A purchasing cooperative of kebab shops wants an automatic doner kebab slicing grill. Skilled carvers are hard to find, hand-cut portions vary, and the person at the spit is needed at the counter. The machine must roast a bought meat cone, slice it unattended and keep the cut meat warm for serving.

It stands on a level, smooth steel bench under an extraction hood, and works ten hours a day in radiant heat and fat. Shop staff wash it every evening. Local gas fitters and electricians service it, so wearing parts should be available from more than one source. As the cone shrinks, unneeded heat must be easy to turn down. It is a premium product: cost matters less than reliable service.

The members' tender asks for compliance with EN 203-1 for gas catering equipment and EN 60204-1 for machine electrics.

| Need | Target or limit |
|---|---|
| Volume | 150 a year |
| Cones as delivered | up to 120 kg, 450 mm across, 750 mm high |
| Foot of cone left for hand cutting | at most 100 mm |
| Slice thickness, set by the user | 1 to 8 mm |
| One full-height strip | within 15 s, at any cone size |
| Gas | natural gas, 25 mbar, G 1/2 connection, 19 kW |
| Electricity | 230 V single phase, 800 W in steady running |
| Width x depth x height, in any working position with everything shut | 850 x 1,200 x 1,400 mm |
| Mass without meat | at most 200 kg |
| Cut meat | caught in a GN 2/3 pan, 65 mm deep, and kept warm |
| Fat held between emptyings | at least 2 litres |
| Knife at rest after an emergency stop | within 0.5 s |
| Daily washing | every part that touches meat comes off without tools |

**Design reasoning**

**What the cone asks for**

A full cone puts 120 x 9.81 = 1,180 N on the spit. I allow 30 N for cutting. At the cone's 225 mm radius that is 30 x 0.225 = 6.8 N m on the spit drive. The knife must follow a tapered surface whose radius shrinks all day, so it needs a vertical stroke, a radial stroke and a way to feel the meat.

**Who moves: column, arm or spit**

| Choice | Taken | Rejected, and why |
|---|---|---|
| Radial stroke, 200 mm | whole column slides on a beam at bench level | a slide in the arm needs a guide of about 280 mm (stroke plus one block) up beside the hot meat, and its 1.3 kg motor rides the lift |
| Vertical stroke, 720 mm | toothed belt | a 5 mm lead screw turns at 3,000 rpm for 250 mm/s, and needs oil along the hot column |
| Finding the meat | sprung plate and angle sensor | an optical sensor looks through smoke and fat |

The column stands front left, the burner behind the cone, and the electrical cabinet to the left with a heat screen. With the column withdrawn and the knife set for 3.5 mm slices, its edge is 230 mm from the spit axis, 5 mm outside the largest cone. Set for 8 mm slices, it is still 1 mm outside. Run in at the 3.5 mm setting, it stops 24 mm from the flat of the spit bar.

**Carrying 120 kg on a lifting spit**

The load passes from plate to cup, three 12 mm balls, coupling, shaft and a 51105 thrust bearing in a housing on a folded 5 mm cross channel. With 11 kg allowed for spit and plate, the channel carries about 1,290 N between supports 370 mm apart. Its section at the spit hole sees about 26 MPa.

The balls engage a groove, so the spit lifts off without tools. The groove's sloping flanks push the cup up under torque: 6.8 / 0.016 x 0.72 = 306 N, well below the full load; at 60 mm radius it is 81 N against about 170 N.

The 12 mm square bar is held at both ends. If the approach drive pushes with its full 150 N at mid-height, stress is 150 x 890 / 4 / 288 = 116 MPa with a flat toward the push, and 164 MPa with a corner toward it.

**Four driven axes**

| Axis | Needs | Has |
|---|---|---|
| Approach | 30 N on the meat, plus friction and acceleration | stepper and 16 x 5 ball screw rated 600 N, limited to 150 N in service |
| Lift | about 10 kg of arm, plus the cut: 128 N | 0.64 N m x 10 / 0.0191 m = 335 N, rated 300 N; brake holds 680 N |
| Spit | 6.8 N m | 50:1 worm gearbox, rated 25 N m at 5 rpm |
| Knife | to be measured on charred meat | 0.3 N m, or 5 N at the 60 mm rim, at 4,000 rpm |

Two size 20 rails, 95 mm apart, guide the column. An estimated 45 kg about 100 mm outboard gives 44 N m, or 465 N between the rails. A sprung ball castor shares this overhang. On the lift, 98 N at no more than 0.37 m gives 36 N m, or 360 N on each of two blocks 100 mm apart.

**A slice that ignores the slope**

The follower plate pivots level with the knife edge. Its face is 12 mm ahead of the pivot, so a 15 degree slope changes the slice by 12 / cos 15 - 12 = 0.4 mm. A knob screws the whole cutting unit along its axis, which sets slices from 0.7 to 10 mm. The 120 mm disc is hardened 420 steel. Its quill slides in acetal, which needs no grease near food.

**Heat that follows the cone**

Five bought 3.8 kW radiants make 19 kW; four would make 15.2 kW. At 165 mm pitch they cover heights of 281 to 1,062 mm, against meat from 305 to 1,055 mm. Each has its own tap and thermocouple, so the user shuts off rows and a lost flame closes its own valve. The housing slides 153 mm and tilts back 8 degrees to lie parallel to a tapered cone.

**Making 150 a year**

No piece justifies its own press tool or mould. Bends and tabs suit a brake, and the seats of the approach rails and their ball screw are milled after welding.

| Family | Material | Process |
|---|---|---|
| Beam, frame, post, spine | stainless 304 tube | sawn, drilled, welded; beam seats milled |
| Brackets, arm, carriage, uprights | 304 plate | laser cut, some folded, welded |
| Covers, trays, bath, cabinet, burner housing | 304 sheet, mostly 1.5 and 2 mm | laser cut and folded |
| Shafts, housings, cup, quill, pins | 304 | turned, some then milled |
| Blade | 420 | laser cut, hardened, ground |
| Quill block | acetal | milled |
| Gas feed tubes | copper | bent |
| Control board | FR4 | two-layer board |

Motors, gearboxes, rails, bearings, radiants, taps and switchgear are bought in common sizes.

**Cables through two moving joints**

Four cables pass through an energy chain of 60 mm radius. The thickest is 8 mm, so it bends at 7.5 diameters, its rating in motion. Two highly flexible cables hang in a loop inside the column and enter the hollow arm.

The stop button has two channels. It cuts the lift brake's supply and the driver inputs at once, then the 48 V after 0.5 s, which leaves time to brake the knife electrically.

**Building and servicing it**

1. Weld and mill the beam, then bolt on the cross frame and post.
2. Fit the spit drive and the approach rails.
3. Add the column frame, ball screw, lift and arm.
4. Close the column, then fit the follower and cutting unit.
5. Set in the drip tray, hang the leak-tested burner, mount the cabinet, then add bath, tray, spit and top stay.

The ball screw is oiled through a hole in the tunnel's side with the column run in 150 mm. The arm has a cable hatch underneath.

**Check against the brief**

| Target | Verdict |
|---|---|
| 150 a year | no dedicated tooling needed; hours per machine, at three a week, still to be worked out |
| Cone | met for size and load: the slit plate sees at most 1,180 x 115 / (176 x 5² / 6) = 185 MPa beside its collar, against 210 MPa for 304. But a full cylinder passes the cabinet's heat screen with only about 7 mm to spare, so the members must say how far off centre cones are skewered; the 434 mm plate is slightly narrower than the widest cone |
| Foot at most 100 mm | met, with the outer foot trimmed by hand as the cone shrinks, because follower and deflector reach below the edge: 76 mm at the outside; inside a radius of 185 mm the knife stops 20 mm higher, so that the deflector clears the plate by 9 mm, which leaves 76 + 20 = 96 mm, plus the 7 x sin 16° = 2 mm that the tilted knife rises at its thickest setting, 98 mm in all. A deflector reaching 30 mm lower would leave 128 mm there |
| Slice 1 to 8 mm | met: 0.7 to 10 mm |
| Strip within 15 s | to be tested: travel takes 2 x 720 / 250 + 2 x 200 / 80 = 10.8 s, if the knife cuts charred meat at the full 250 mm/s; acceleration comes on top |
| Gas | met by rating: 5 x 3.8 = 19 kW, G 1/2 |
| 800 W | to be tested: 400 W bath and an estimated 400 W for drives; short peaks are higher |
| Size | to be checked with the screen fitted: without it about 739 x 1,085 x 1,262 mm, with burner out and tilted, and the spare lead coiled alongside, which leaves 111 mm of width, 115 mm of depth and 138 mm of height |
| Mass | to be checked with the changes made: 180 kg without them, so screen, scoop, catch, gas valve and arm cover may add 200 - 180 = 20 kg together |
| Warm GN 2/3 pan | warmth to be tested: 400 W water bath with 30 to 90 °C thermostat, heat loss not yet worked out; catching missed on a shrunken cone, whose slices drop onto the 434 mm plate and must be pushed into the pan; a scoop under the knife must carry each strip out as the column withdraws and still leave a foot of at most 100 mm, both of which have to be tested |
| Fat, 2 litres | met: about 2.9 litres to the brim, and 345 x 241 x 26.2 mm = 2.2 litres before the fat reaches the handle's two screw holes, which only the screws close; 4 mm lower, they would leave only 1.8 litres |
| Knife stop | to be tested: blade and rotor, 0.00023 x 419 / 0.9 = 0.11 s at peak torque |
| Washing | missed: the blade needs a hex key, and the guard and arm behind it are wiped in place; blade and guard need flat hand-turned fastenings, usable with the edge covered, and the arm a lift-off cover. The guard's must be separate from the four screws that also hold quill and motor, and the blade's must be tested against working loose at 4,000 rpm |
| EN 203-1, EN 60204-1 | to be tested |
| Roasting, ten hours a day in heat and fat | to be tested: slid in, the radiants still stand 253 mm from the spit axis, far from a shrunken cone; temperatures and life of belt, cabinet and acetal block aren't known |
| Wearing parts from several sources | bearings, seals and belt are common sizes; the blade is our own drawing and needs a second maker |
| Premium cost | not costed |

Weak spots I accept, must cure or must test:

- 120 kg fits only as a near cylinder. A cone tapering at 8 degrees weighs about 75 kg.
- The lift brake acts through the belt, so a broken belt drops the arm. A spring catch, held open by the belt's pull, must stop it on the column, and be tested with the belt cut.
- The knife edge is open toward the meat, and no interlocked screen surrounds it. One must be fitted that stops knife and slides when opened; the spit must still turn slowly then, so that the foot can be cut by hand all round. The risk assessment must settle the screen's reach, whether it locks, and the spit's speed while it is open.
- A 150 N stall falling wholly on the middle of the follower would bend it. Its 2.5 mm plate must become 4 mm: 150 x 211 / 4 / (29 x 4² / 6) = 102 MPa.
- Slid in and tilted back, the burner clears the meat plate by only about 2 mm, so the shaft collars that stop it must be clamped farther back.
- A stop or fault halts the spit but leaves the gas burning at one side of the meat. A valve that then shuts it off must be added.
- The lift rail stands on the unmachined face of a drawn tube, so its straightness needs checking.

**An open knife hung on one belt**

The model that follows has no scoop, interlocked screen, belt catch, gas shut-off or arm cover, and no hand-turned fastenings for blade and guard. All of them hold up its release, and without the scoop someone must reach in for the slices.

design.py (build123d, millimetres) builds the pieces and their assembly, and ends with product, the parts list, where each made piece names the folder of its shop programs. Its other words: bodies: what moves as one, the first standing still; joins: how the copies of a body hold; joints: a tree, each at 0 in the pose drawn; stops: copies that meet at the end of a range; couples: gears, screws, belts and cables; followers: pushed along until they touch; springs: their two ends; cables: drawn only; order: each copy with the way it comes from, and how far; show: about six seconds of the product at work; bends: pressed aside as the other moves; carries: the load of its use; yearly: how many are made in a year; spec: the ratings, loads, sizes and flows of such a product; drives: what moves each axis; tools: tool points with their payload; unit: two parts of one bought reducer or screw. Part 1 of 6:

FILE: design.py
"""Doner slicing robot with five gas radiants. The spit stands on x = y = 0, and the operator at -y."""

import math
from collections import defaultdict, namedtuple
from functools import cache

from build123d import *


CUT = Mode.SUBTRACT
THIN, SKIN, PLAY = 1.5, 2, 0.25  # sheet gauges, and the room between folded pieces that nest
GRIP, K5, N7 = 0.02, 0.006, 0.012  # interference of pressed pins and bushes, and of bearings on shafts and in bores

# ---- Axes
APPROACH, LIFT = 200, 720
BURNER_IN, BURNER_OUT, TILT_BACK, TILT_FORWARD, WING_SWING, DOOR_SWING, DRAWER_PULL = 85, 68, 8, 2, 45, 165, 350
SLICE_LESS, SLICE_MORE, FOLLOWER_SWING, RELEASE_PULL, HOLDER_LIFT, STOP_STROKE, SWITCH_STROKE = 3, 7, 15, 8, 40, 4, 3

# ---- Base
BEAM_X0, BEAM_X1, BEAM_Y0, BEAM_Z0, BEAM_Z1, BEAM_WALL = -268, -208, -286, 15, 175, 6
FRAME_RIGHT, FRAME_REAR, FRAME_Z, FRAME_TUBE, FRAME_WALL = 210, 403, 57, 30, 3
BULKHEAD_Y, END_PLATE_Y, END_X0, END_X1 = -294, -298, -283, -196
GUTTER_X, GUTTER_TOP, GUTTER_LOW, GUTTER_EDGE, GUTTER_REAR, GUTTER_FALL = -228, 240, 201, -180, -26, 12
SADDLES_Y, RIBS_Y = (-270, -60), (100, 340)
DECK_X0, DECK_X1, DECK_Z, DECK_T = -296, -214, 226, 5
CHANNEL_Y0, CHANNEL_Y1, CHANNEL_Z, CHANNEL_T = -58, 84, 100, 5
POST_X0, POST_X1, POST_Y0, POST_Y1, POST_TOP, POST_WALL, POST_SLEEVE = -263, -213, 367, 392, 1096, 4, 22
POST_Z0, BEAM_Y1, FLANGE_T = 30, POST_Y0 - 10, 8  # the cross frame bolts to the beam's side, and its post to the beam's end
FEET = [(170, 31), (-40, FRAME_REAR - FRAME_TUBE / 2)]
CABLE_WELL, PORT_D = (-248, 215), 25
SPIT_GLAND, MAINS_GLAND, HEATER_GLAND = (-38, 40), (100, 44), (132, 44)
COIL_X, COIL_Y, COIL_Z, COIL_R = 222, 15, 33, 70  # the spare mains lead

# ---- Guides: size 20 profile rail
RAIL_HEIGHT, RAIL_STACK, RAIL_PITCH, BLOCK_LENGTH = 17.5, 30, 60, 77.5
BLOCK_HOLES = [(across, along) for across in (-16, 16) for along in (-18, 18)]
SLIDE_RAILS_Z, SLIDE_RAIL_Y, SLIDE_RAIL_LENGTH, SLIDE_BLOCKS_Y = (50, 145), -160, 420, (-110, 0)
LIFT_RAIL_Y, LIFT_RAIL_Z, LIFT_RAIL_LENGTH, LIFT_BLOCKS_Z = -218, 165, 920, (930, 1030)
LUG_Y, LUG_Z, LUG_T, LUG_WIDE, LUG_LONG, LUG_HOLE, BUFFER = -58, 78, 8, 25, 44, 10.5, 15
SEAT_WIDE, SEAT_DEPTH, SKIM, HOME, HOME_GAP, HOME_LENGTH = 24, 1, 0.5, (62, 110), 2, 40
SLIDE_SEATS_Z, BLOCK_SEAT = (SLIDE_RAILS_Z[0] + 2, SLIDE_RAILS_Z[1]), 50  # the lower rail lies against its seat's flank; the upper is lined up by the blocks
RAIL_SEAT = BEAM_X0 + SEAT_DEPTH

# ---- Approach drive
SCREW_X, SCREW_Z, SCREW_LEAD, BRACKET_Y, BRACKET_FOOT_Y, MOTOR_GAP = -338, 76, 5, 305, (278, 342), 60
NEMA23, NUT_HOLES, MOUNT_SEAT, NUT_SEAT = 47.14, 38, 86, 52
CHAIN_X0, CHAIN_X1, CHAIN_HIGH, CHAIN_R, CHAIN_END, CHAIN_FIXED_Y, SHELF_Z, SHELF_T = -406, -371, 19, 60, 30, 150, 68, 3
CHAIN_LINKS, CHAIN_PITCH, SHELF_WALL = 16, 20, CHAIN_X1 + 2 * SHELF_T
CHAIN_FEED_Z, CHAIN_RAMP_Y = 121.5, (280, 215)  # the cables pass the screw bracket above the motor mount, and slope down to the chain
CHAIN_LOW = SHELF_Z + CHAIN_HIGH / 2
CHAIN_UP = CHAIN_LOW + 2 * CHAIN_R
CHAIN_LANES = {"knife": -400, "control": -392.5, "stop": -385.5, "lift": -378}

# ---- Column
COL_X0, COL_X1, COL_FRONT, COL_REAR, COL_Z0, COL_TOP = -430, -299, -287, -163, 20, 1152
COL_MID = (COL_X0 + COL_X1) / 2
SPINE_X0, SPINE_X1, SPINE_Y0, SPINE_WALL, SOLE_Z0, SOLE_Z1, PLATE = -427, -397, -243, 5, 27, 37, 8
FOOT_X1 = RAIL_SEAT - RAIL_STACK  # the blocks' milled seats
FOOT_FACE = FOOT_X1 + SKIM
FOOT_X0, FOOT_Z0, NUT_PLATE_Y = FOOT_FACE - PLATE, 24, 45
TUNNEL_X, TUNNEL_Z0, TUNNEL_TOP, TUNNEL_END = -409, 48, 221, 102
TUNNEL_SCREW_Z, OIL_HOLE = 57, (-70, 110)
TUNNEL_POST, TUNNEL_POST_D = (SLIDE_BLOCKS_Y[0], TUNNEL_SCREW_Z), 10  # passes under the chain's shelf
CHAIN_MOVING_Y = NUT_PLATE_Y + 10 - CHAIN_END  # the moving end lies up against the tunnel bar
SLOT_FRONT, SHIELD_Z, CASTOR = -226, 254, (-374, -265)
SHIELD = [(-224, COL_REAR + 2), (-236, -182), (-255, -192)]
FLAP = [(-287, -252), (-233, -188)]
PULLEY_Y, PULLEY_Z, IDLER_Z, PULLEY_TEETH, BELT_PITCH, BELT_WIDE = -181, 175, 1100, 24, 5, 15
BELT_IN, BELT_OUT, LIFT_RATIO, GEARBOX_LENGTH = 18.55, 21, 10, 70
BELT_CLAMPS_Z, BELT_CLAMP_LONG, BELT_CLAMP_HOLES, LIFT_HOME = (952, 998), 40, (22, 25), (-266, 1104)
ANCHOR_Y, LOOP_Y, JUNCTION_Z, ANCHOR_Z, LOOP_Z = -266, -273, 690, 1050, 600  # the travelling cables
KNIFE_CABLE, SIGNAL_CABLE, KNIFE_LOOP_X, SIGNAL_LOOP_X = 7, 4, (-418, -320), (-398, -340)
SOCKETS = {"knife": (-417, -252), "control": (-395, -252), "screen": (-379, -265), "keypad": (-390, ANCHOR_Y), "home": (-416, ANCHOR_Y)}  # 20 apart or more
POD_TOP, POD_BROW, POD_CHIN, POD_BOTTOM, POD_LEDGE, POD_FRONT = 803, 774, 618, 605, -312, -346
SCREEN_Z, KEYPAD_Z, STOP_X, STOP_Z = 696, 815, -393, 140
PANEL_PORTS = [(SOCKETS["screen"][0], 660), (SOCKETS["keypad"][0], 845)]  # for the leads of screen and keypad
KEYS = [(-20.5, 75), (20.5, 75), (-16.5, 48), (16.5, 48), (-13.5, 20), (13.5, 20)]

# ---- Arm and head. The head's pieces are drawn about the blade's centre, with y along the spindle.
CARRIAGE_X0 = SPINE_X1 + RAIL_STACK
CARRIAGE_X1, CARRIAGE_Z0 = CARRIAGE_X0 + PLATE, 891
PULLEY_X = CARRIAGE_X1 + BELT_OUT
TONGUE_Y0, TONGUE_Y1, TONGUE_TOP, TONGUE_WALL = -222, -202, 1129, 3
ARM_Z0, ARM_Z1, ARM_T, ARM_FRONT, ARM_BACK, ARM_BOX_BACK = 1076, 1135, 4, -331, -291, -225
ARM_ROOT, ARM_KNEE, ARM_STEP, ARM_END, ROOT_FRONT, ROOT_BACK = -287, -164, -102, 127, -270, -200
BLADE_Y, BLADE_Z, HEAD_TILT, BLADE_D, BLADE_T = -247, 1159, 16, 120, 1.5  # the edge is level with the follower's pivot, so a slope doesn't alter the slice
HEAD = Pos(0, BLADE_Y, BLADE_Z) * Rot(HEAD_TILT, 0, 0)
HOOD_HALF, HOOD_TOP, HOOD_LOW, HOOD_FLAT, HOOD_REAR, HOOD_FACE = 52.5, 65, 4, 28, -16, -424
TROUGH_HALF, TROUGH_FLOOR, TROUGH_TOP, TROUGH_FRONT, TROUGH_REAR = HOOD_HALF - THIN - PLAY, -36, 20, -168, -18
QUILL_D, QUILL_NOSE, QUILL_TAIL, BLOCK_FRONT, BLOCK_REAR, KNIFE_BOLTS = 50, -12, -60, -53, -20, 38.9
SPINDLE_BEARINGS, SPINDLE_SEAL, YOKE_FRONT, KNOB_Z = (-27, -41), (17, 30, 7), -160, 21
GUARD_HALF, GUARD_TOP, THUMB, GUARD_PIN, HOOD_SCREW = 72.5, 102, (-21, 70), (-21, -2), (-125, 12)
COVER_HALF, CLIP_FACE = GUARD_HALF + PLAY + THIN, TROUGH_FRONT - 0.6
PIVOT_Y, PIVOT_Z, FOLLOWER_FACE, FOLLOWER_X0, FOLLOWER_X1, FOLLOWER_T, STOP_ARM = -246, 1101, -234, -88, 123, 2.5, 16
FIN_X, DEFLECTOR_LEFT, DEFLECTOR_CREASE, DEFLECTOR_LOW = ARM_END + 5, -129, 1046, (-322, 1014)
DEFLECTOR_SCREWS = [(x, ARM_FRONT + 14) for x in (-90, 90)]
ARM_HATCH, KEEPER = (-260, -170, -269, -231), (-18, -14)

# ---- Spit
PLATE_D, PLATE_T, PLATE_Z, CUP_D, CUP_Z, CUP_ROOF, BAR, BAR_Z0, BAR_Z1 = 434, 5, 300, 58, 194, 206.5, 12, 271, 1075
COUPLING_Z, COUPLING_TOP, BALL_D, BALL_Z, BALL_R, COUPLING_PIN_Z = 150, 204.5, 12, 203, 16, 165
COLLAR_Z, COLLAR_BORE, COLLAR_WALL, PLATE_SLOT, SPIGOT, SKIRT = 271, 52, 4, 12.6, 60, 65
WORM_Z, WORM_Y, WORM_RATIO, WORM_BOLTS, WORM_FLANGE, HOUSING_FLANGE, THRUST_Z = 56, 40, 50, 75, -70, 106, 126
STAY_Z, STAY_T, SLEEVE_TOP, HOLDER_Z, WING_SCREW_Z = 1160, 8, 1194, 1085, 1177

# ---- Trays and bath
BATH_HALF, BATH_FRONT, BATH_REAR, BATH_Z, BATH_TOP = 185, -405, -62, 68, 172
TUB_REAR, BATH_HOOK_Y = -78, -26  # the fat falls behind the tub, between the bath's ends
STAND_HALF, STAND_FRONT, STAND_Z = 176, -336, 17
DRAWER_X0, DRAWER_Y0, DRAWER_Y1, DRAWER_Z0, DRAWER_Z1 = -170, -300, -56, STAND_Z + SKIN, 55
RUNNERS_Y = (DRAWER_Y0 - 0.5 - SKIN, DRAWER_Y1 + 0.5 + SKIN)
PAN_Y, PAN_RIM, HANDLE_Y, HANDLE_SPAN, HANDLE_Z = -236, 154, -225, 94, 50  # the handle's screw holes lie above 2 litres of fat
TRAY_HALF, TRAY_FRONT, TRAY_REAR, TRAY_LEFT_END, TRAY_FLARE, TRAY_SLOPE, TRAY_LIP = 207, -431, 20, -305, 70, 28, 15
DRIP_Z, DRIP_FALL, BEARER_X, CLEAT_Y = 157, 5, 95, 45
DRIP = Pos(0, 0, DRIP_Z) * Rot(DRIP_FALL, 0, 0)

# ---- Burner unit
BURNER_LEFT, BURNER_RIGHT, BURNER_FRONT, BURNER_RECESS, BURNER_REAR, BURNER_Z0, BURNER_Z1 = -186, 220, 290, 336, 408, 220, 1105
BURNER_SEAM, SLANT_X, SLANT, RADIANT_W, RADIANT_H, RADIANT_PITCH = 140, 152, 40, 170, 121, 165
RADIANTS_Z = [341.5 + k * RADIANT_PITCH for k in range(5)]
RADIANT_HOLES = [(x, z) for x in (-80, 80) for z in (-71, 71)]
PROBE, PROBE_PROUD, PLENUM = (55, 18), 9, 45  # each flame failure probe stands out of its own plaque, between two bars of the grille
TAP_ABOVE, TAP_OUTLET, TAP_PIPE, JET_BELOW, JET_X, FEED_BEND = 28.5, -53, (22, -36), 35, 102, 12
PIPE_D, PIPE_WALL, PIPE_BEND, PIPE_LOW, PIPE_TOP, PIPE_END = 21.3, 2, 45, 292, 1060, 445  # half-inch pipe
TILT_Y, TILT_Z, UPRIGHT_LEFT, UPRIGHT_X, UPRIGHT_T, UPRIGHT_HALF, TILT_KNOB_Z = 392, 400, -205, 199, 15, 11, 265
PAD_DEPTH, PAD_T, TILT_STUD, TILT_PLATE_T = 27, 10, 45, 6
SHAFT_X, SHAFT_Z, SHIM, BUSH_Y, BUSH_LENGTH, SLED_REAR, SLED_Z, SLED_TOP, SLED_CLAMP = 160, 110, 1, 292.5, 85, 350, 129, 137, (194, 290)
WING_X, WING_Y, WING_Z0, WING_FACE, SPLASH_X, SPLASH_TOP = 124, 282, 317, 272, 133, 314

# ---- Cabinet
CAB_X0, CAB_X1, CAB_Y0, CAB_Y1, CAB_TOP, DOOR_X, DOOR_Z0, DOOR_RELIEF = -412, -222, 92, 365, 920, -430, 35, 2.5
VENT_Y0, VENT_Y1, VENT_Z0, VENT_Z1, VENT_DEPTH, FAN = 182, 305, 205, 388, 13, (246, 310)
LOCKS, SWITCH, SWITCH_DEPTH, HINGES_Z = [(160, 865), (160, 282)], (158, 361), 38, (300, 820)
PANEL_X, PANEL_T, DIN_RAILS_Z, DIN_RAIL_LONG, DRIVERS_Y, DRIVERS_Z = -238, 4, (830, 680), 225, (145, 200, 255, 310), 385
SCREEN_GAP, FILTER_T, OUTLET_X, OUTLET_WIDE, OUTLETS_Z = 8, 8, -325, 80, range(790, 890, 12)
BOARD_Y, BOARD_Z, BOARD_SIZE, BOARD_HOLES, BOARD_STANDOFF = 230, 540, (130, 90), (120, 80), 10
BOARD_PLUGS = {"supply": (-44, 35), "brake": (-28, 35), "stop": (-12, 35), "home": (5, 35), "remote": (22, 35), "door": (42, 35),
               "column": (-39, -35), "knife": (-14, -35), "lift": (5, -35), "approach": (25, -35), "spit": (45, -35)}
DOOR_PLUG_PITCH = 3.96  # JST VH
SWITCHGEAR = {"Breaker": (147, 0, 36, 85, 72), "Contactor": (187.5, 0, 45, 77, 88), "Second contactor": (232.5, 0, 45, 77, 88), "Safety relay": (266.25, 0, 22.5, 99, 114),
              "Terminal block": (303.5, 0, 52, 52, 46), "Drive supply": (184, 1, 110, 125, 150), "Control supply": (267, 1, 40, 90, 104),
              "Receiver": (297, 1, 20, 60, 50)}  # y, rail, width, height, depth
END_CLAMPS = [(333.5, 0), (311, 1), (243, 1), (125, 0), (125, 1)]  # y, rail
TUNNEL_PORT, PORT_Y, MOTOR_LANE, EARTH_LANE, ANTENNA_LANE = (-406, -310, 330, 357), 345, -320, -338, -352
EARTH_X, EARTH_Z, HINGE_X, HINGE_Y = -316, 350, CAB_X0 + 6, CAB_Y1 + 5
LANES = [(0, 3), (6, 2), (9, 2), (12, 2), (15, 2), (23, 6), (31, 6)]  # place and size of the door's wires in their clamps
LANE_X, LANE_Y, LOOM_CLAMPS_Z, LOOM_DEPTH = -354, 334, (650, 500), 7
EARTH_BAR = [(EARTH_X, EARTH_Z + z) for z in (-15, 15)]
FRAME_STUD, PANEL_STUD, DOOR_STUD, BATH_STUD = (EARTH_LANE, 200), (145, 290), (LANE_Y, 400), (150, -318)


# ======== Modelling helpers. Those that add or cut work on the BuildPart that is open.
WAYS = {"+X": (1, 0, 0), "-X": (-1, 0, 0), "+Y": (0, 1, 0), "-Y": (0, -1, 0), "+Z": (0, 0, 1), "-Z": (0, 0, -1)}
PITCH = {3: 0.5, 4: 0.7, 5: 0.8, 6: 1, 8: 1.25, 10: 1.5, 12: 1.75}
CLEARANCE = {3: 3.4, 4: 4.5, 5: 5.5, 6: 6.6, 8: 9}
SQUARE_ON = (0, 90, 180, 270)
THREADS = defaultdict(list)


def sin(degrees):
    return math.sin(math.radians(degrees))


def cos(degrees):
    return math.cos(math.radians(degrees))


def tan(degrees):
    return math.tan(math.radians(degrees))


def point(axis, level, u=0, v=0):
    """The point at that level on the axis; u and v are the other two coordinates, in the order x, y, z."""
    return Vector({"X": (level, u, v), "Y": (u, level, v), "Z": (u, v, level)}[axis[-1]])


def facing(way, origin=(0, 0, 0)):
    """A place whose z axis points that way."""
    return Plane(origin, x_dir=(0, 1, 0) if way[-1] == "X" else (1, 0, 0), z_dir=WAYS[way]).location


def square(u, v, side, other=None):
    return [(u + a * side / 2, v + b * (other or side) / 2) for a in (-1, 1) for b in (-1, 1)]


def circle(u, v, d, angles=(45, 135, 225, 315)):
    return [(u + d / 2 * cos(a), v + d / 2 * sin(a)) for a in angles]


def corners(u0, u1, v0, v1, r=0):
    return [(u0, v0, r), (u1, v0, r), (u1, v1, r), (u0, v1, r)]


def outline(points):
    """A sketch through the corners (u, v), or (u, v, radius)."""
    with BuildSketch() as sketch:
        with BuildLine():
            Polyline(*[p[:2] for p in points], close=True)
        make_face()
        for u, v, radius in [p for p in points if len(p) > 2 and p[2]]:
            fillet(sketch.vertices().sort_by_distance((u, v, 0))[0], radius)
    return sketch.sketch


def bent(points, t, radius=None):
    """The corners of a folded section: one face runs through the points, and the metal lies to their left."""
    line, radius = [Vector(*p) for p in points], radius or t
    ways = [(b - a).normalized() for a, b in zip(line, line[1:])]
    near, far = [], []
    for p, a, b in zip(line, ways[:1] + ways, ways + ways[-1:]):
        turn, q = a.cross(b).Z, p + Vector(-a.Y - b.Y, a.X + b.X) * (t / (1 + a.dot(b)))
        radii = (0, 0) if abs(turn) < 1e-6 else (radius + t, radius) if turn > 0 else (radius, radius + t)
        near.append((p.X, p.Y, radii[0]))
        far.append((q.X, q.Y, radii[1]))
    return near + far[::-1]


def prism(axis, points, start, end, mode=Mode.ADD, place=Location()):
    """An outline, extruded along the axis from start to end."""
    plane = {"X": Plane.YZ, "Y": Plane.XZ, "Z": Plane.XY}[axis]
    face = place * Pos(point(axis, start)) * plane.location * outline(points)
    extrude(face, end - start, dir=(place * Pos(point(axis, 1))).position - place.position, mode=mode)


def folded(axis, points, t, start, end, radius=None, place=Location()):
    """Folded sheet whose bends run along the axis."""
    prism(axis, bent(points, t, radius), start, end, place=place)


def block(x0, x1, y0, y1, z0, z1, mode=Mode.ADD):
    with Locations(((x0 + x1) / 2, (y0 + y1) / 2, (z0 + z1) / 2)):
        Box(abs(x1 - x0), abs(y1 - y0), abs(z1 - z0), mode=mode)


def rods(axis, points, d, start, end, mode=Mode.ADD):
    with Locations(*[facing("+" + axis, point(axis, (start + end) / 2, *p)) for p in points]):
        Cylinder(d / 2, abs(end - start), mode=mode)


def holes(axis, points, d, start, end):
    rods(axis, points, d, start, end, CUT)


def rod(axis, d, start, end, mode=Mode.ADD):
    rods(axis, [(0, 0)], d, start, end, mode)


def bore(axis, d, start, end):
    rod(axis, d, start, end, CUT)


def turned(profile, axis="Z"):
    """A solid of revolution through the corners (diameter, level), or (diameter, level, radius)."""
    plane = {"X": Plane((0, 0, 0), (0, 1, 0), (0, 0, -1)), "Y": Plane.XY, "Z": Plane.XZ}[axis]
    revolve(plane * outline([(p[0] / 2, *p[1:]) for p in profile]), getattr(Axis, axis))


def hexagon(flats, u=0, v=0):
    return circle(u, v, flats / cos(30), range(0, 360, 60))


def box_tube(axis, u0, u1, v0, v1, wall, start, end):
    prism(axis, corners(u0, u1, v0, v1, wall + 1), start, end)
    prism(axis, corners(u0 + wall, u1 - wall, v0 + wall, v1 - wall, 1), start, end, CUT)


def wire(points, radius, d, inner=0):
    """Rod or tube, bent along a path."""
    with BuildLine(mode=Mode.PRIVATE) as path:
        FilletPolyline(*points, radius=radius)
    with BuildSketch(Plane(path.line @ 0, z_dir=path.line % 0), mode=Mode.PRIVATE) as section:
        Circle(d / 2)
        if inner:
            Circle(inner / 2, mode=CUT)
    sweep(section.sketch, path.line)


def thread(name, axis, points, d, start, end, male=False, pitch=None):
    """Lists threads of the piece of that name. Female ones are cut, at their major diameter."""
    if not male:
        holes(axis, points, d, start, end)
    THREADS[name] += [{"male": male, "d": d, "pitch": pitch or PITCH[d], "from": point(axis, start, *p), "to": point(axis, end, *p)} for p in points]


# ======== Places that several pieces share
def on_slant(along, z):
    """On the burner's slanted face: x along it, y up, z outward."""
    origin = (SLANT_X + along * cos(SLANT), BURNER_FRONT + along * sin(SLANT), z)
    return Plane(origin, (cos(SLANT), sin(SLANT), 0), (sin(SLANT), -cos(SLANT), 0)).location


def in_head(x, y, z):
    return (HEAD * Pos(x, y, z)).position


def trough_underside(y):
    return BLADE_Z + TROUGH_FLOOR / cos(HEAD_TILT) + (y - BLADE_Y) * tan(HEAD_TILT)


TAPS = [on_slant(48, z + TAP_ABOVE) for z in RADIANTS_Z]
TILT_KNOB = on_slant(30, TILT_KNOB_Z)
PIPE_X, PIPE_Y, _ = (TAPS[0] * Pos(TAP_PIPE[0], 0, TAP_PIPE[1])).position
FEED_X, FEED_Y, _ = (TAPS[0] * Pos(0, 0, TAP_OUTLET)).position
SLANT_END = BURNER_FRONT + (BURNER_RIGHT - SLANT_X) * tan(SLANT)
KNOB_HOLE_Z = BLADE_Z + KNOB_Z / cos(HEAD_TILT) + (HOOD_FACE + THIN / 2 - BLADE_Y) * tan(HEAD_TILT)
SLIDE_RAIL_HOLES = range(30, SLIDE_RAIL_LENGTH, RAIL_PITCH)
LIFT_RAIL_HOLES = range(10, LIFT_RAIL_LENGTH, RAIL_PITCH)
GEARBOX_Y = COL_REAR + PLATE
MOUNT_Y, BALL_NUT_Y = BRACKET_Y + 10 - SKIM, NUT_PLATE_Y + 10 - SKIM  # spot faces
STEPPER_Y = MOUNT_Y + MOTOR_GAP
TOP_PLATE_Z = COL_TOP - PLATE
WING_Z1 = BURNER_Z1 + THIN
PIVOTS_X = (BURNER_LEFT, BURNER_RIGHT - SKIN)
WINGS = [(-WING_X, WING_Y), (WING_X, WING_Y)]
POD_HOLES = [(COL_MID + side * 52, z) for side in (-1, 1) for z in (POD_BOTTOM - 7, POD_TOP + 7)]
BACK_HOLES = [(x, z) for x in (BURNER_LEFT + 12, BURNER_RIGHT - 11) for z in (250, 660, 1070)]
PANEL_HOLES, SCREEN_HOLES = [[(y, z) for y in (173, 283) for z in rows] for rows in ((290, 475, 890), (400, 605, 810))]
STAY_HOLES, POST_HOLES = [[((POST_X0 + POST_X1) / 2, z) for z in rows] for rows in ((1032, 1068), (45, 105, 155))]
MOUNT_HOLES = square(SCREW_X, SCREW_Z, NEMA23)
TILT_HOLES = [(along, z - TILT_KNOB_Z) for along in (-16, 30) for z in (240, 310)]
BOTTOM_HOLES = [(x, BURNER_FRONT + 18) for x in (-116, 116)]
CARRIAGE_HOLES = [(LIFT_RAIL_Y + a, z + b) for z in LIFT_BLOCKS_Z for a, b in BLOCK_HOLES]
CARTRIDGE_HOLES = circle(0, 0, 34, (45, 225))
SLOT_SCREWS_Z = (270, 685, 1100)
WIPER_HOLES = [(x, KNOB_HOLE_Z - 5) for x in (-18, 18)]
PIVOT = Pos(0, PIVOT_Y, PIVOT_Z)
AT_REST = Rot(FOLLOWER_SWING, 0, 0)  # the sensor's spring leans the follower toward the meat, against its stop
KEEPER_AT = tuple((PIVOT * AT_REST * Pos(0, *KEEPER)).position)[1:]


# ======== Standard fasteners, in sets: the way the heads face, the level of the face they bear on, and their places
Fasteners = namedtuple("Fasteners", "standard way places frame")
FASTENERS = {}


def fasten(name, standard, way, level, points, frame=Location()):
    earlier = FASTENERS[name].places if name in FASTENERS else []
    FASTENERS[name] = Fasteners(standard, way, earlier + [facing(way, point(way, level, *p)) for p in points], frame)


def size_of(standard):
    return [float(n) for n in standard.split()[1].lstrip("M").split("x")]


def drill_for(name, d, beyond=0):
    length = size_of(FASTENERS[name].standard)[1] + beyond
    with Locations(*[place * Pos(0, 0, -length / 2) for place in FASTENERS[name].places]):
        Cylinder(d / 2, length, mode=CUT)


def clear(*names):
    """Clearance holes for these sets of screws."""
    for name in names:
        drill_for(name, CLEARANCE[size_of(FASTENERS[name].standard)[0]])


def tap(*names):
    """Tapped holes for these sets of screws."""
    for name in names:
        drill_for(name, size_of(FASTENERS[name].standard)[0], 4)


# Base and approach
fasten("End plate screw", "ISO7380 M6x10", "-Y", END_PLATE_Y, [(-251, 166), (-251, 135), (-215, 135), (-263, 51), (-231, 51)])
fasten("Gland", "GLAND M16", "+X", BEAM_X1, [SPIT_GLAND, MAINS_GLAND, HEATER_GLAND])
fasten("Slide rail screw", "ISO4762 M5x16", "-X", RAIL_SEAT - 9, [(SLIDE_RAIL_Y + y, z) for z in SLIDE_RAILS_Z for y in SLIDE_RAIL_HOLES])
fasten("Flange screw", "ISO4762 M6x16", "+X", BEAM_X1 + FLANGE_T, [(y, z) for y in (CHANNEL_Y0 - 12, CHANNEL_Y1 + 20) for z in (100, 125)])
fasten("Post bolt", "ISO4762 M6x40", "+Y", POST_Y0 + POST_WALL + POST_SLEEVE, POST_HOLES)
fasten("Slide block screw", "ISO7380 M5x12", "-X", FOOT_X0, [(y + b, z + a) for z in SLIDE_RAILS_Z for y in SLIDE_BLOCKS_Y for a, b in BLOCK_HOLES])
fasten("Ball nut screw", "ISO4762 M5x20", "+Y", BALL_NUT_Y + 10, circle(SCREW_X, SCREW_Z, NUT_HOLES))
fasten("Bracket screw", "ISO4762 M6x16", "-X", RAIL_SEAT - PLATE, square(sum(BRACKET_FOOT_Y) / 2, 102, 44, 100))
fasten("Mount washer", "ISO7089 M5", "-Y", BRACKET_Y, MOUNT_HOLES)
fasten("Mount screw", "ISO4762 M5x20", "-Y", BRACKET_Y - 1, MOUNT_HOLES)
fasten("Approach motor screw", "ISO4762 M5x14", "+Y", STEPPER_Y + 5, MOUNT_HOLES)
fasten("Shelf screw", "ISO4762 M4x10", "-Y", BRACKET_Y - SHELF_T, [(CHAIN_X0 + 8, SHELF_Z + z) for z in (20, 32)])
fasten("Fixed end screw", "ISO7380 M4x6", "+Z", SHELF_Z + 3, [(x, CHAIN_FIXED_Y + CHAIN_END + 7) for x in (CHAIN_X0 + 8, CHAIN_X1 - 12)])
fasten("Moving end screw", "ISO7380 M4x10", "-Y", NUT_PLATE_Y - 3, [(x, TUNNEL_TOP - 8) for x in (CHAIN_X0 + 19, CHAIN_X1 - 5)])
# Spit drive
fasten("Worm box screw", "ISO4762 M6x20", "+Z", HOUSING_FLANGE, circle(0, 0, WORM_BOLTS))
fasten("Spit motor screw", "ISO4762 M5x14", "-X", WORM_FLANGE - 5, square(WORM_Y, WORM_Z, NEMA23))
fasten("Stay bolt", "ISO4762 M6x45", "-Y", POST_Y0 - STAY_T, STAY_HOLES)
fasten("Stay nut", "ISO10511 M6", "+Y", POST_Y0 + POST_WALL + POST_SLEEVE, STAY_HOLES)
# Column
fasten("Lift rail screw", "ISO4762 M5x16", "+X", SPINE_X1 + 9, [(LIFT_RAIL_Y, LIFT_RAIL_Z + z) for z in LIFT_RAIL_HOLES])
fasten("Lift block washer", "ISO7089 M5", "+X", CARRIAGE_X1, CARRIAGE_HOLES)
fasten("Lift block screw", "ISO4762 M5x14", "+X", CARRIAGE_X1 + 1, CARRIAGE_HOLES)
fasten("Gearbox screw", "ISO4762 M5x16", "-Y", COL_REAR, circle(PULLEY_X, PULLEY_Z, 52, SQUARE_ON))
fasten("Lift motor screw", "ISO4762 M5x16", "+Y", GEARBOX_Y + GEARBOX_LENGTH + 7, circle(PULLEY_X, PULLEY_Z, 70))
fasten("Tension screw", "ISO7380 M5x25", "+Z", COL_TOP, [(PULLEY_X + x, PULLEY_Y) for x in (-10, 10)])
fasten("Belt clamp screw", "ISO4762 M4x16", "+X", PULLEY_X - BELT_IN + 6, [p for z in BELT_CLAMPS_Z for p in square(PULLEY_Y, z, *BELT_CLAMP_HOLES)])
fasten("Junction screw", "ISO4762 M4x10", "-Y", SPINE_Y0 - 4, [((SPINE_X0 + SPINE_X1) / 2, JUNCTION_Z + z) for z in (88, 103)])
fasten("Anchor screw", "ISO4762 M4x12", "+X", CARRIAGE_X1 + 4, [(ANCHOR_Y, ANCHOR_Z + z) for z in (25, 40)])
fasten("Shell screw", "ISO7380 M4x10", "-Y", COL_FRONT, [(x, (SOLE_Z0 + SOLE_Z1) / 2) for x in (-390, -313)])
fasten("Shield screw", "ISO7380 M4x10", "+Y", COL_REAR + 2, [(-412, z) for z in (260, 545, 830, 1115)])
fasten("Front brush screw", "ISO7380 M4x8", "+X", COL_X1, [(SLOT_FRONT - 8, z) for z in SLOT_SCREWS_Z])
fasten("Rear brush screw", "ISO7380 M4x10", "+Y", COL_REAR + 2, [(COL_X1 - 5, z) for z in SLOT_SCREWS_Z])
fasten("Cap screw", "ISO7380 M4x10", "+Z", COL_TOP + 2, [(-415, -273), (-315, -273), (-315, -225), (-312, -172), (-378, -174)])
fasten("Tunnel screw", "ISO7380 M5x10", "-X", TUNNEL_X, [(NUT_PLATE_Y + 5, TUNNEL_SCREW_Z), (NUT_PLATE_Y + 5, TUNNEL_TOP - 8), TUNNEL_POST])
fasten("Pod nut", "CLINCH M4", "+Y", COL_FRONT + SKIN, POD_HOLES)
fasten("Pod screw", "ISO7380 M4x6", "-Y", COL_FRONT - THIN, POD_HOLES)
# Arm and head
fasten("Quill block screw", "ISO7380 M5x16", "-Z", TROUGH_FLOOR, [(x, (BLOCK_FRONT + BLOCK_REAR) / 2) for x in (-35, 35)], HEAD)
fasten("Knife motor screw", "ISO4762 M4x60", "+Y", QUILL_NOSE + 3, circle(0, 0, KNIFE_BOLTS), HEAD)
fasten("Left hood nut", "CLINCH M4", "+X", 2 - TROUGH_HALF, [HOOD_SCREW], HEAD)
fasten("Right hood nut", "CLINCH M4", "-X", TROUGH_HALF - 2, [HOOD_SCREW], HEAD)
fasten("Left hood screw", "ISO7380 M4x8", "-X", -HOOD_HALF, [HOOD_SCREW], HEAD)
fasten("Right hood screw", "ISO7380 M4x8", "+X", HOOD_HALF, [HOOD_SCREW], HEAD)
fasten("Left guard nut", "CLINCH M5", "+X", 3 - GUARD_HALF, [THUMB], HEAD)
fasten("Right guard nut", "CLINCH M5", "-X", GUARD_HALF - 3, [THUMB], HEAD)
fasten("Knob screw", "ISO4026 M4x8", "-Z", KNOB_Z - 10.95, [(0, -191)], HEAD)
fasten("Wiper screw", "ISO7380 M4x10", "-Y", HOOD_FACE, WIPER_HOLES)
fasten("Wiper nut", "ISO10511 M4", "+Y", HOOD_FACE + THIN + 3, WIPER_HOLES)
fasten("Cartridge screw", "ISO7380 M4x10", "+X", ARM_STEP + 4, [(PIVOT_Y + y, PIVOT_Z + z) for y, z in CARTRIDGE_HOLES])
fasten("Arm hatch screw", "ISO7380 M4x6", "-Z", ARM_Z0 - THIN, [(x, sum(ARM_HATCH[2:]) / 2) for x in (ARM_HATCH[0] - 6, ARM_HATCH[1] + 6)])
# Burner unit
fasten("Front shaft screw", "ISO4762 M6x16", "-Y", CHANNEL_Y1, [(x, SHAFT_Z) for x in (-SHAFT_X, SHAFT_X)])
fasten("Rear shaft screw", "ISO4762 M6x16", "+Y", FRAME_REAR + 6, [(x, SHAFT_Z) for x in (-SHAFT_X, SHAFT_X)])
fasten("Bush screw", "ISO7380 M5x16", "+Z", SLED_TOP, [p for x in (-SHAFT_X, SHAFT_X) for p in square(x, BUSH_Y, 36, 60)])
fasten("Keeper nut", "ISO10511 M8", "-Z", SLED_Z - PITCH[8], [SLED_CLAMP])
fasten("Pivot screw", "ISO7380 M8x16", "+X", PIVOTS_X[0] + SKIN, [(TILT_Y, TILT_Z)])
fasten("Pivot bolt", "ISO7380 M8x35", "+X", PIVOTS_X[1] + SKIN, [(TILT_Y, TILT_Z)])
fasten("Pivot washer", "ISO7089 M8", "-X", PIVOTS_X[1] - 20, [(TILT_Y, TILT_Z)])
fasten("Pivot nut", "ISO7042 M8", "-X", PIVOTS_X[1] - 21.6, [(TILT_Y, TILT_Z)])
fasten("Manifold screw", "ISO7380 M5x8", "+Y", BURNER_REAR + SKIN, [(PIPE_X, PIPE_LOW + z) for z in (-24, 24)])
fasten("Tilt plate screw", "ISO7380 M4x8", "+Z", 0, TILT_HOLES, TILT_KNOB)
fasten("Bottom nut", "CLINCH M4", "+Z", BURNER_Z0 + 2, BOTTOM_HOLES)
fasten("Bottom screw", "ISO4762 M4x6", "-Z", BURNER_Z0, BOTTOM_HOLES)
fasten("Radiant screw", "ISO7380 M4x8", "-Y", BURNER_RECESS - SKIN, [(x, z0 + z) for z0 in RADIANTS_Z for x, z in RADIANT_HOLES])
fasten("Hatch screw", "ISO7380 M4x6", "-Y", BURNER_RECESS - SKIN, [(x, 240) for x in (-80, 80)])
fasten("Hatch nut", "CLINCH M4", "+Y", BURNER_RECESS + SKIN, [(x, 240) for x in (-80, 80)])
fasten("Left back nut", "CLINCH M4", "-Y", BURNER_REAR - SKIN, BACK_HOLES[:3])
fasten("Right back nut", "CLINCH M4", "-Y", BURNER_REAR - SKIN, BACK_HOLES[3:])
fasten("Back screw", "ISO7380 M4x6", "+Y", BURNER_REAR + SKIN, BACK_HOLES)
for top, under in ((WING_Z0 + THIN, WING_Z0 - 2), (WING_Z1, BURNER_Z1 - 2)):
    fasten("Wing screw", "ISO7380 M5x12", "+Z", top + 0.6, WINGS)
    fasten("Wing spring washer", "DIN137 M5", "+Z", top + 0.05, WINGS)
    fasten("Wing nut", "ISO7042 M5", "-Z", under, WINGS)
# Bath and cabinet
fasten("Handle screw", "ISO4762 M6x12", "-X", STAND_HALF, [(HANDLE_Y + side * HANDLE_SPAN / 2, HANDLE_Z) for side in (-1, 1)])
fasten("Cabinet screw", "ISO4762 M5x10", "+Z", DECK_Z + 3, [*square(-270, 215, 30, 170), (-385, BRACKET_Y + 5)])
fasten("Panel standoff", "STANDOFF M5x12", "-X", CAB_X1, PANEL_HOLES)
fasten("Panel screw", "ISO7380 M5x10", "-X", PANEL_X, PANEL_HOLES)
fasten("Screen standoff", "STANDOFF M5x10", "+X", CAB_X1 - SKIN, SCREEN_HOLES)
fasten("Screen screw", "ISO7380 M5x8", "+X", CAB_X1 + SCREEN_GAP + THIN, SCREEN_HOLES)
fasten("DIN rail screw", "ISO7380 M4x6", "-X", PANEL_X - 1, [(y, z) for z in DIN_RAILS_Z for y in (140, 320)])
fasten("Driver screw", "ISO7380 M4x6", "-X", PANEL_X - 2, [(y, DRIVERS_Z + z) for y in DRIVERS_Y for z in (-64, 64)])
fasten("Board standoff", "STANDOFF M3x10", "-X", PANEL_X + PANEL_T, square(BOARD_Y, BOARD_Z, *BOARD_HOLES))
fasten("Board screw", "ISO7380 M3x8", "-X", PANEL_X + PANEL_T - BOARD_STANDOFF - 1.6, square(BOARD_Y, BOARD_Z, *BOARD_HOLES))
fasten("Fan nut", "CLINCH M4", "-X", DOOR_X, square(*FAN, 82.5))
fasten("Fan screw", "ISO4762 M4x40", "+X", DOOR_X + SKIN + FILTER_T + 25, square(*FAN, 82.5))
fasten("Cam screw", "ISO7380 M5x10", "+X", DOOR_X + 23, LOCKS)
fasten("Earth bar screw", "ISO7380 M4x8", "-Y", CAB_Y0, EARTH_BAR)


@cache
def make_standard(standard):
    """ISO and DIN screws, nuts, washers, pins and clips, to their tables."""
    kind, (d, *length) = standard.split()[0], size_of(standard)
    with BuildPart() as part:
        if kind in ("ISO4762", "ISO7380"):
            if kind == "ISO4762":
                head, high, key = {3: (5.5, 3, 2.5), 4: (7, 4, 3), 5: (8.5, 5, 4), 6: (10, 6, 5), 8: (13, 8, 6)}[d]
                crown = [(head, 0.9 * high), (0.9 * head, high)]
            else:
                head, high, key = {3: (5.7, 1.65, 2), 4: (7.6, 2.2, 2.5), 5: (9.5, 2.75, 3), 6: (10.5, 3.3, 4), 8: (14, 4.4, 5)}[d]
                crown = [(head, 0.15 * high), (0.8 * head, 0.65 * high), (1.25 * key, high)]
            turned([(0, -length[0]), (d - 1, -length[0]), (d, 0.5 - length[0]), (d, 0), (head, 0), *crown, (0, high)])
            prism("Z", hexagon(key), 0.45 * high, high, CUT)
        elif kind == "ISO4026":
            rod("Z", d, -length[0], 0)
            prism("Z", hexagon(d / 2), -2, 0, CUT)
        elif kind == "ISO10511":
            flats, high, whole = {4: (7, 3.2, 5), 5: (8, 4.7, 6.2), 6: (10, 5.2, 7), 8: (13, 6.8, 9.2)}[d]
            prism("Z", hexagon(flats), 0, high)
            rod("Z", 0.9 * flats, high, whole)
            bore("Z", d, 0, whole)
        elif kind == "ISO7042":
            flats, high = {5: (8, 5.1), 8: (13, 8)}[d]
            prism("Z", hexagon(flats), 0, 0.75 * high)
            turned([(0, 0), (flats - 0.2, 0), (flats - 0.2, 0.75 * high), (0.8 * flats, high), (0, high)])
            bore("Z", d, 0, high)
        elif kind in ("ISO7089", "DIN137"):
            inner, outer, high = {5: (5.3, 10, 1), 8: (8.4, 16, 1.6)}[d]
            turned(corners(inner, outer, 0, high if kind == "ISO7089" else 0.5))
        elif kind == "CLINCH":
            shank, body = {4: (5.4, 7.9), 5: (6.4, 8.7)}[d]
            turned([(d, -0.9), (shank, -0.9), (shank, 0), (body, 0), (body, 2), (d, 2)])
        elif kind == "STANDOFF":
            turned(corners(d, {3: 4.2, 5: 7.1}[d], 0, length[0]))
        elif kind == "ISO2338":
            turned([(0, 0), (0.8 * d, 0), (d, 0.1 * d), (d, length[0] - 0.1 * d), (0.8 * d, length[0]), (0, length[0])])
        elif kind == "DIN6799":
            outer, high = {5: (11, 0.7), 6: (12, 0.7), 10: (20, 1.2)}[d]
            turned(corners(d, outer, 0, high))
            block(0, outer, -0.42 * d, 0.42 * d, 0, high, CUT)
        elif kind == "GLAND":
            turned([(8.2, -8), (d, -8), (d, 0), (15.2, 0), (15.2, 5.5), (21.2, 5.5), (21.2, 19), (20.1, 20.1), (15.2, 25), (8.2, 25)])
            prism("Z", hexagon(19), 0, 3.5)
            bore("Z", 8.2, 0, 3.5)
        elif kind == "BALL":
            Sphere(d / 2)
    return part.part


def fitted(name):
    standard, _, places, frame = FASTENERS[name]
    return [frame * place * make_standard(standard) for place in places]


@cache
def make_ring(inner, outer, width):
    """A bearing's ring, a seal, a bush or a spacer."""
    with BuildPart() as part:
        turned(corners(inner, outer, 0, width))
    return part.part


# ======== Base frame
BRACKET_PAD = (BRACKET_FOOT_Y[0] - 2, BRACKET_FOOT_Y[1] + 2)


def make_guide_beam():
    with BuildPart() as part:
        box_tube("Y", BEAM_X0, BEAM_X1, BEAM_Z0, BEAM_Z1, BEAM_WALL, BEAM_Y0, BEAM_Y1)
        with BuildSketch(Plane.YZ.offset(BEAM_X0)):
            with Locations(*[(SLIDE_RAIL_Y + SLIDE_RAIL_LENGTH / 2, z) for z in SLIDE_SEATS_Z]):
                SlotCenterToCenter(SLIDE_RAIL_LENGTH, SEAT_WIDE)
        extrude(amount=SEAT_DEPTH, mode=CUT)  # the rails' seats and the screw bracket's pad, milled in one set-up after welding
        block(BEAM_X0, RAIL_SEAT, *BRACKET_PAD, BEAM_Z0, BEAM_Z1, CUT)
        tap("Slide rail screw", "Bracket screw", "Flange screw")
        holes("Z", [CABLE_WELL], PORT_D, BEAM_Z1 - BEAM_WALL, BEAM_Z1)
        holes("X", [SPIT_GLAND, MAINS_GLAND, HEATER_GLAND], 16, BEAM_X1 - BEAM_WALL, BEAM_X1)
        holes("X", [HOME], 8, BEAM_X0, BEAM_X0 + BEAM_WALL)
    return part.part


def make_rear_bulkhead():
    with BuildPart() as part:
        prism("Y", corners(BEAM_X0 + 2, BEAM_X1 - 2, BEAM_Z0 + 2, BEAM_Z1 - 2, 5), BEAM_Y1, POST_Y0)
        tap("Post bolt")
    return part.part


def make_bulkhead():
    with BuildPart() as part:
        prism("Y", corners(END_X0 + 2, END_X1 - 2, BEAM_Z0, BEAM_Z1 + 5, 3), BULKHEAD_Y, BEAM_Y0)
        tap("End plate screw")
    return part.part


def make_end_plate():
    with BuildPart() as part:
        prism("Y", [(END_X0, BEAM_Z0), (END_X1, BEAM_Z0, 2), (END_X1, 186, 2), (GUTTER_X - 18, 208), (GUTTER_X, 226), (GUTTER_X, GUTTER_TOP, 2), (END_X0, GUTTER_TOP, 2)],
              END_PLATE_Y, BULKHEAD_Y)
        clear("End plate screw")
    return part.part


def make_foot_pad():
    with BuildPart() as part:
        prism("Z", corners(0, 50, 0, 50, 3), 0, BEAM_Z0)
    return part.part


FOOT_BOSS = [(10, -30), (24, -30), (25, -29.5), (25, 0), (10, 0)]


def make_foot_boss():
    with BuildPart() as part:
        turned(FOOT_BOSS)
    return part.part


def make_levelling_foot():
    with BuildPart() as part:
        turned([(0, 0), (50, 0), (50, 5), (24, 20), (10, 20), (10, 80), (0, 80)])
        prism("Z", hexagon(14), 20, 25)
        thread("Levelling foot", "Z", [(0, 0)], 10, 25, 80, male=True)
    return part.part

def make_cross_channel():
    with BuildPart() as part:
        folded("X", [(CHANNEL_Y1, FRAME_Z), (CHANNEL_Y1, CHANNEL_Z), (CHANNEL_Y0, CHANNEL_Z), (CHANNEL_Y0, FRAME_Z)], CHANNEL_T, BEAM_X1 + FLANGE_T, FRAME_RIGHT, 6.5)
        bore("Z", SKIRT + 1, 0, CHANNEL_Z)
        with BuildSketch(Plane.XY.offset(CHANNEL_Z)):
            for angle in (45, 135):  # notches for the gearbox's screws
                SlotCenterToCenter(WORM_BOLTS, 7, rotation=angle)
            with Locations(*[(side * (BATH_HALF - SKIN / 2), BATH_HOOK_Y) for side in (-1, 1)]):  # the bath hooks in here
                RectangleRounded(6, 12, 1)
        extrude(amount=-CHANNEL_T, mode=CUT)
    return part.part


def make_channel_flange():
    with BuildPart() as part:
        prism("X", corners(CHANNEL_Y0 - 24, CHANNEL_Y1 + 32, FRAME_Z, 137, 5), BEAM_X1, BEAM_X1 + FLANGE_T)
        clear("Flange screw")
    return part.part


def make_side_rail():
    with BuildPart() as part:
        box_tube("Y", FRAME_RIGHT - FRAME_TUBE, FRAME_RIGHT, FRAME_Z, FRAME_Z + FRAME_TUBE, FRAME_WALL, CHANNEL_Y1, FRAME_REAR)
    return part.part


def make_rear_rail():
    with BuildPart() as part:
        box_tube("X", FRAME_REAR - FRAME_TUBE, FRAME_REAR, FRAME_Z, FRAME_Z + FRAME_TUBE, FRAME_WALL, POST_X1 + 2, FRAME_RIGHT - FRAME_TUBE)
        holes("Z", FEET[1:], 12, FRAME_Z, FRAME_Z + FRAME_WALL)
    return part.part


def make_rail_cap():
    with BuildPart() as part:
        prism("Y", corners(-FRAME_TUBE, 0, FRAME_Z, FRAME_Z + FRAME_TUBE, FRAME_WALL + 1), 0, 2)
    return part.part


def make_post():
    with BuildPart() as part:
        box_tube("Z", POST_X0, POST_X1, POST_Y0, POST_Y1, POST_WALL, POST_Z0, POST_TOP)
        clear("Stay bolt", "Post bolt")
        holes("Y", STAY_HOLES + POST_HOLES, 12.2, POST_Y1 - POST_WALL, POST_Y1)
    return part.part


def make_post_sleeve():  # takes a bolt's squeeze off the post's walls
    with BuildPart() as part:
        turned(corners(7, 12, 0, POST_SLEEVE))
    return part.part


def make_post_cap():
    with BuildPart() as part:
        prism("Z", corners(POST_X0, POST_X1, POST_Y0, POST_Y1, POST_WALL + 1), POST_TOP, POST_TOP + 2)
    return part.part


def make_deck():
    with BuildPart() as part:
        folded("Y", [(DECK_X1, BEAM_Z1), (DECK_X1, DECK_Z), (DECK_X0, DECK_Z)], DECK_T, GUTTER_REAR + 2, BEAM_Y1, 6.5)
        holes("Z", [CABLE_WELL], PORT_D, DECK_Z - DECK_T, DECK_Z)
        tap("Cabinet screw")
    return part.part


def make_deck_rib():
    with BuildPart() as part:
        wall, roof = DECK_X1 - DECK_T, DECK_Z - DECK_T
        prism("Y", [(BEAM_X0 + 7, BEAM_Z1), (wall, BEAM_Z1), (wall, roof - 7), (wall - 7, roof), (DECK_X0 + 6, roof), (DECK_X0 + 6, roof - 10)], 0, 4)
    return part.part


def gutter_top(x):
    return GUTTER_LOW - (x - GUTTER_X) * tan(GUTTER_FALL)


def make_saddle():
    with BuildPart() as part:
        slope = [(x, gutter_top(x) - SKIN / cos(GUTTER_FALL)) for x in (DECK_X1, GUTTER_X - 3)]
        prism("Y", [(BEAM_X0 + 7, BEAM_Z1), (DECK_X1, BEAM_Z1), *slope, (GUTTER_X - 3, GUTTER_TOP - SKIN, 2), (END_X0 + 3, GUTTER_TOP - SKIN, 2),
                    (END_X0 + 3, GUTTER_TOP - 15)], 0, 4)
    return part.part


def make_slide_cover():
    with BuildPart() as part:
        folded("Y", [(GUTTER_EDGE, gutter_top(GUTTER_EDGE)), (GUTTER_X, GUTTER_LOW), (GUTTER_X, GUTTER_TOP), (END_X0, GUTTER_TOP), (END_X0, GUTTER_TOP - 12)], SKIN,
               BULKHEAD_Y + 0.5, GUTTER_REAR)
    return part.part


def make_tray_bearer():
    with BuildPart() as part:
        top = [(y, DRIP_Z + y * tan(DRIP_FALL)) for y in (310, -45)]
        prism("X", [(-45, CHANNEL_Z), (70, CHANNEL_Z), (110, 145, 10), (310, 168), *top], -2, 2)
        block(-2, 2, CLEAT_Y - 0.4, CLEAT_Y + 3.8, DRIP_Z - 4, DRIP_Z + 10, CUT)
    return part.part


def make_shaft_lug():
    with BuildPart() as part:
        prism("Y", [(-15, FRAME_Z), (15, FRAME_Z), (15, SHAFT_Z + 15, 5), (-15, SHAFT_Z + 15, 5)], 0, 6)
        holes("Y", [(0, SHAFT_Z)], CLEARANCE[6], 0, 6)
    return part.part


def make_stop_lug():
    with BuildPart() as part:
        prism("Y", corners(-LUG_WIDE / 2, LUG_WIDE / 2, 0, LUG_LONG), 0, LUG_T)
        holes("Y", [(0, LUG_HOLE)], 6, 0, LUG_T)
    return part.part


def make_striker():
    with BuildPart() as part:
        block(FOOT_FACE, FOOT_FACE + LUG_WIDE, LUG_Y, LUG_Y + LUG_T, LUG_Z, LUG_Z + 2 * LUG_HOLE)
    return part.part


def make_buffer():
    with BuildPart() as part:
        turned([(0, -6), (6, -6), (6, 0), (20, 0), (20, BUFFER, 2), (0, BUFFER)])
        thread("Buffer", "Z", [(0, 0)], 6, 0, -6, male=True)
    return part.part


def make_home_switch():  # the foot plate passes the face of one, and the carriage that of the other
    with BuildPart() as part:
        rod("Z", 8, -HOME_LENGTH, 0)
        thread("Home switch", "Z", [(0, 0)], 8, 0, -HOME_LENGTH, male=True, pitch=1)
    return part.part


def make_grommet(hole, inner, length):
    with BuildPart() as part:
        turned([(inner, 2), (hole + 4, 2), (hole + 4, 0), (hole, 0), (hole, -length), (inner, -length)])
    return part.part


# ======== Guides and approach drive
def rail_section(play=0.0):
    side = [(10, 0), (10, 6), (7.5, 8.5), (7.5, 11.5), (10, 14), (10, RAIL_HEIGHT + play)]
    return [(x + play, z) for x, z in side] + [(-x - play, z) for x, z in side[::-1]]


def make_rail(length, places):
    with BuildPart() as part:
        prism("Y", rail_section(), 0, length)
        holes("Z", [(0, y) for y in places], 6, 0, 9)
        holes("Z", [(0, y) for y in places], 9.5, 9, RAIL_HEIGHT)
    return part.part


def make_guide_block():
    with BuildPart() as part:
        block(-22, 22, -25, 25, 4.6, RAIL_STACK)
        block(-21.5, 21.5, -BLOCK_LENGTH / 2, BLOCK_LENGTH / 2, 4.6, RAIL_STACK - 1)
        prism("Y", rail_section(0.04), -BLOCK_LENGTH, BLOCK_LENGTH, CUT)
        thread("Guide block", "Z", BLOCK_HOLES, 5, RAIL_STACK, RAIL_STACK - 6)
    return part.part


def make_screw_bracket(milled=True):
    with BuildPart() as part:
        left, root = CHAIN_X0 - 12, RAIL_SEAT - PLATE
        prism("Y", [(left, 40, 5), (root, 40), (root, BEAM_Z1 - 12), (DECK_X0 - 2, 200), (DECK_X0 - 2, DECK_Z), (-405, DECK_Z, 3), (left, 200, 5)], BRACKET_Y, BRACKET_Y + 10)
        prism("Y", corners(CHAIN_X0, CHAIN_X1, CHAIN_FEED_Z - 8.5, CHAIN_FEED_Z + 16.5, 4), BRACKET_Y, BRACKET_Y + 10, CUT)  # cables
        holes("Y", [(SCREW_X, SCREW_Z)], 34, BRACKET_Y, BRACKET_Y + 10)
        holes("Y", MOUNT_HOLES, 7, BRACKET_Y, BRACKET_Y + 10)  # the mount floats by 1 each way, and is tightened with the nut run up to it
        if milled:
            holes("Y", [(SCREW_X, SCREW_Z)], MOUNT_SEAT, MOUNT_Y, BRACKET_Y + 10)
            tap("Shelf screw", "Cabinet screw")
    return part.part


BRACKET_SPARE = 2


def make_bracket_foot(milled=True):
    with BuildPart() as part:
        prism("X", corners(*BRACKET_FOOT_Y, 40, BEAM_Z1 - 11, 3), RAIL_SEAT - PLATE, RAIL_SEAT + (0 if milled else BRACKET_SPARE))
        clear("Bracket screw")
    return part.part


def make_chain_shelf():  # keeps the energy chain off the ball screw
    with BuildPart() as part:
        under = SHELF_Z - SHELF_T
        folded("Y", [(CHAIN_X0, under), (SHELF_WALL, under), (SHELF_WALL, SHELF_Z + 18)], SHELF_T, NUT_PLATE_Y + 7, BRACKET_Y - 10)
        folded("X", [(BRACKET_Y - 20, under), (BRACKET_Y, under), (BRACKET_Y, SHELF_Z + 40)], SHELF_T, CHAIN_X0, CHAIN_X0 + 16)
        clear("Shelf screw")
        tap("Fixed end screw")
    return part.part


def chain_link(y, z):
    prism("Y", corners(CHAIN_X0, CHAIN_X1, z - CHAIN_HIGH / 2, z + CHAIN_HIGH / 2), y, y + CHAIN_END)
    prism("Y", corners(CHAIN_X0 + 2, CHAIN_X1 - 2, z - 6.5, z + 6.5), y, y + CHAIN_END, CUT)


def make_chain_fixed_end():  # of the energy chain only the two ends are drawn; its links follow the cables between them
    with BuildPart() as part:
        chain_link(CHAIN_FIXED_Y, CHAIN_LOW)
        block(CHAIN_X0, CHAIN_X1, CHAIN_FIXED_Y, CHAIN_FIXED_Y + CHAIN_END + 14, SHELF_Z, SHELF_Z + 3)
        clear("Fixed end screw")
    return part.part
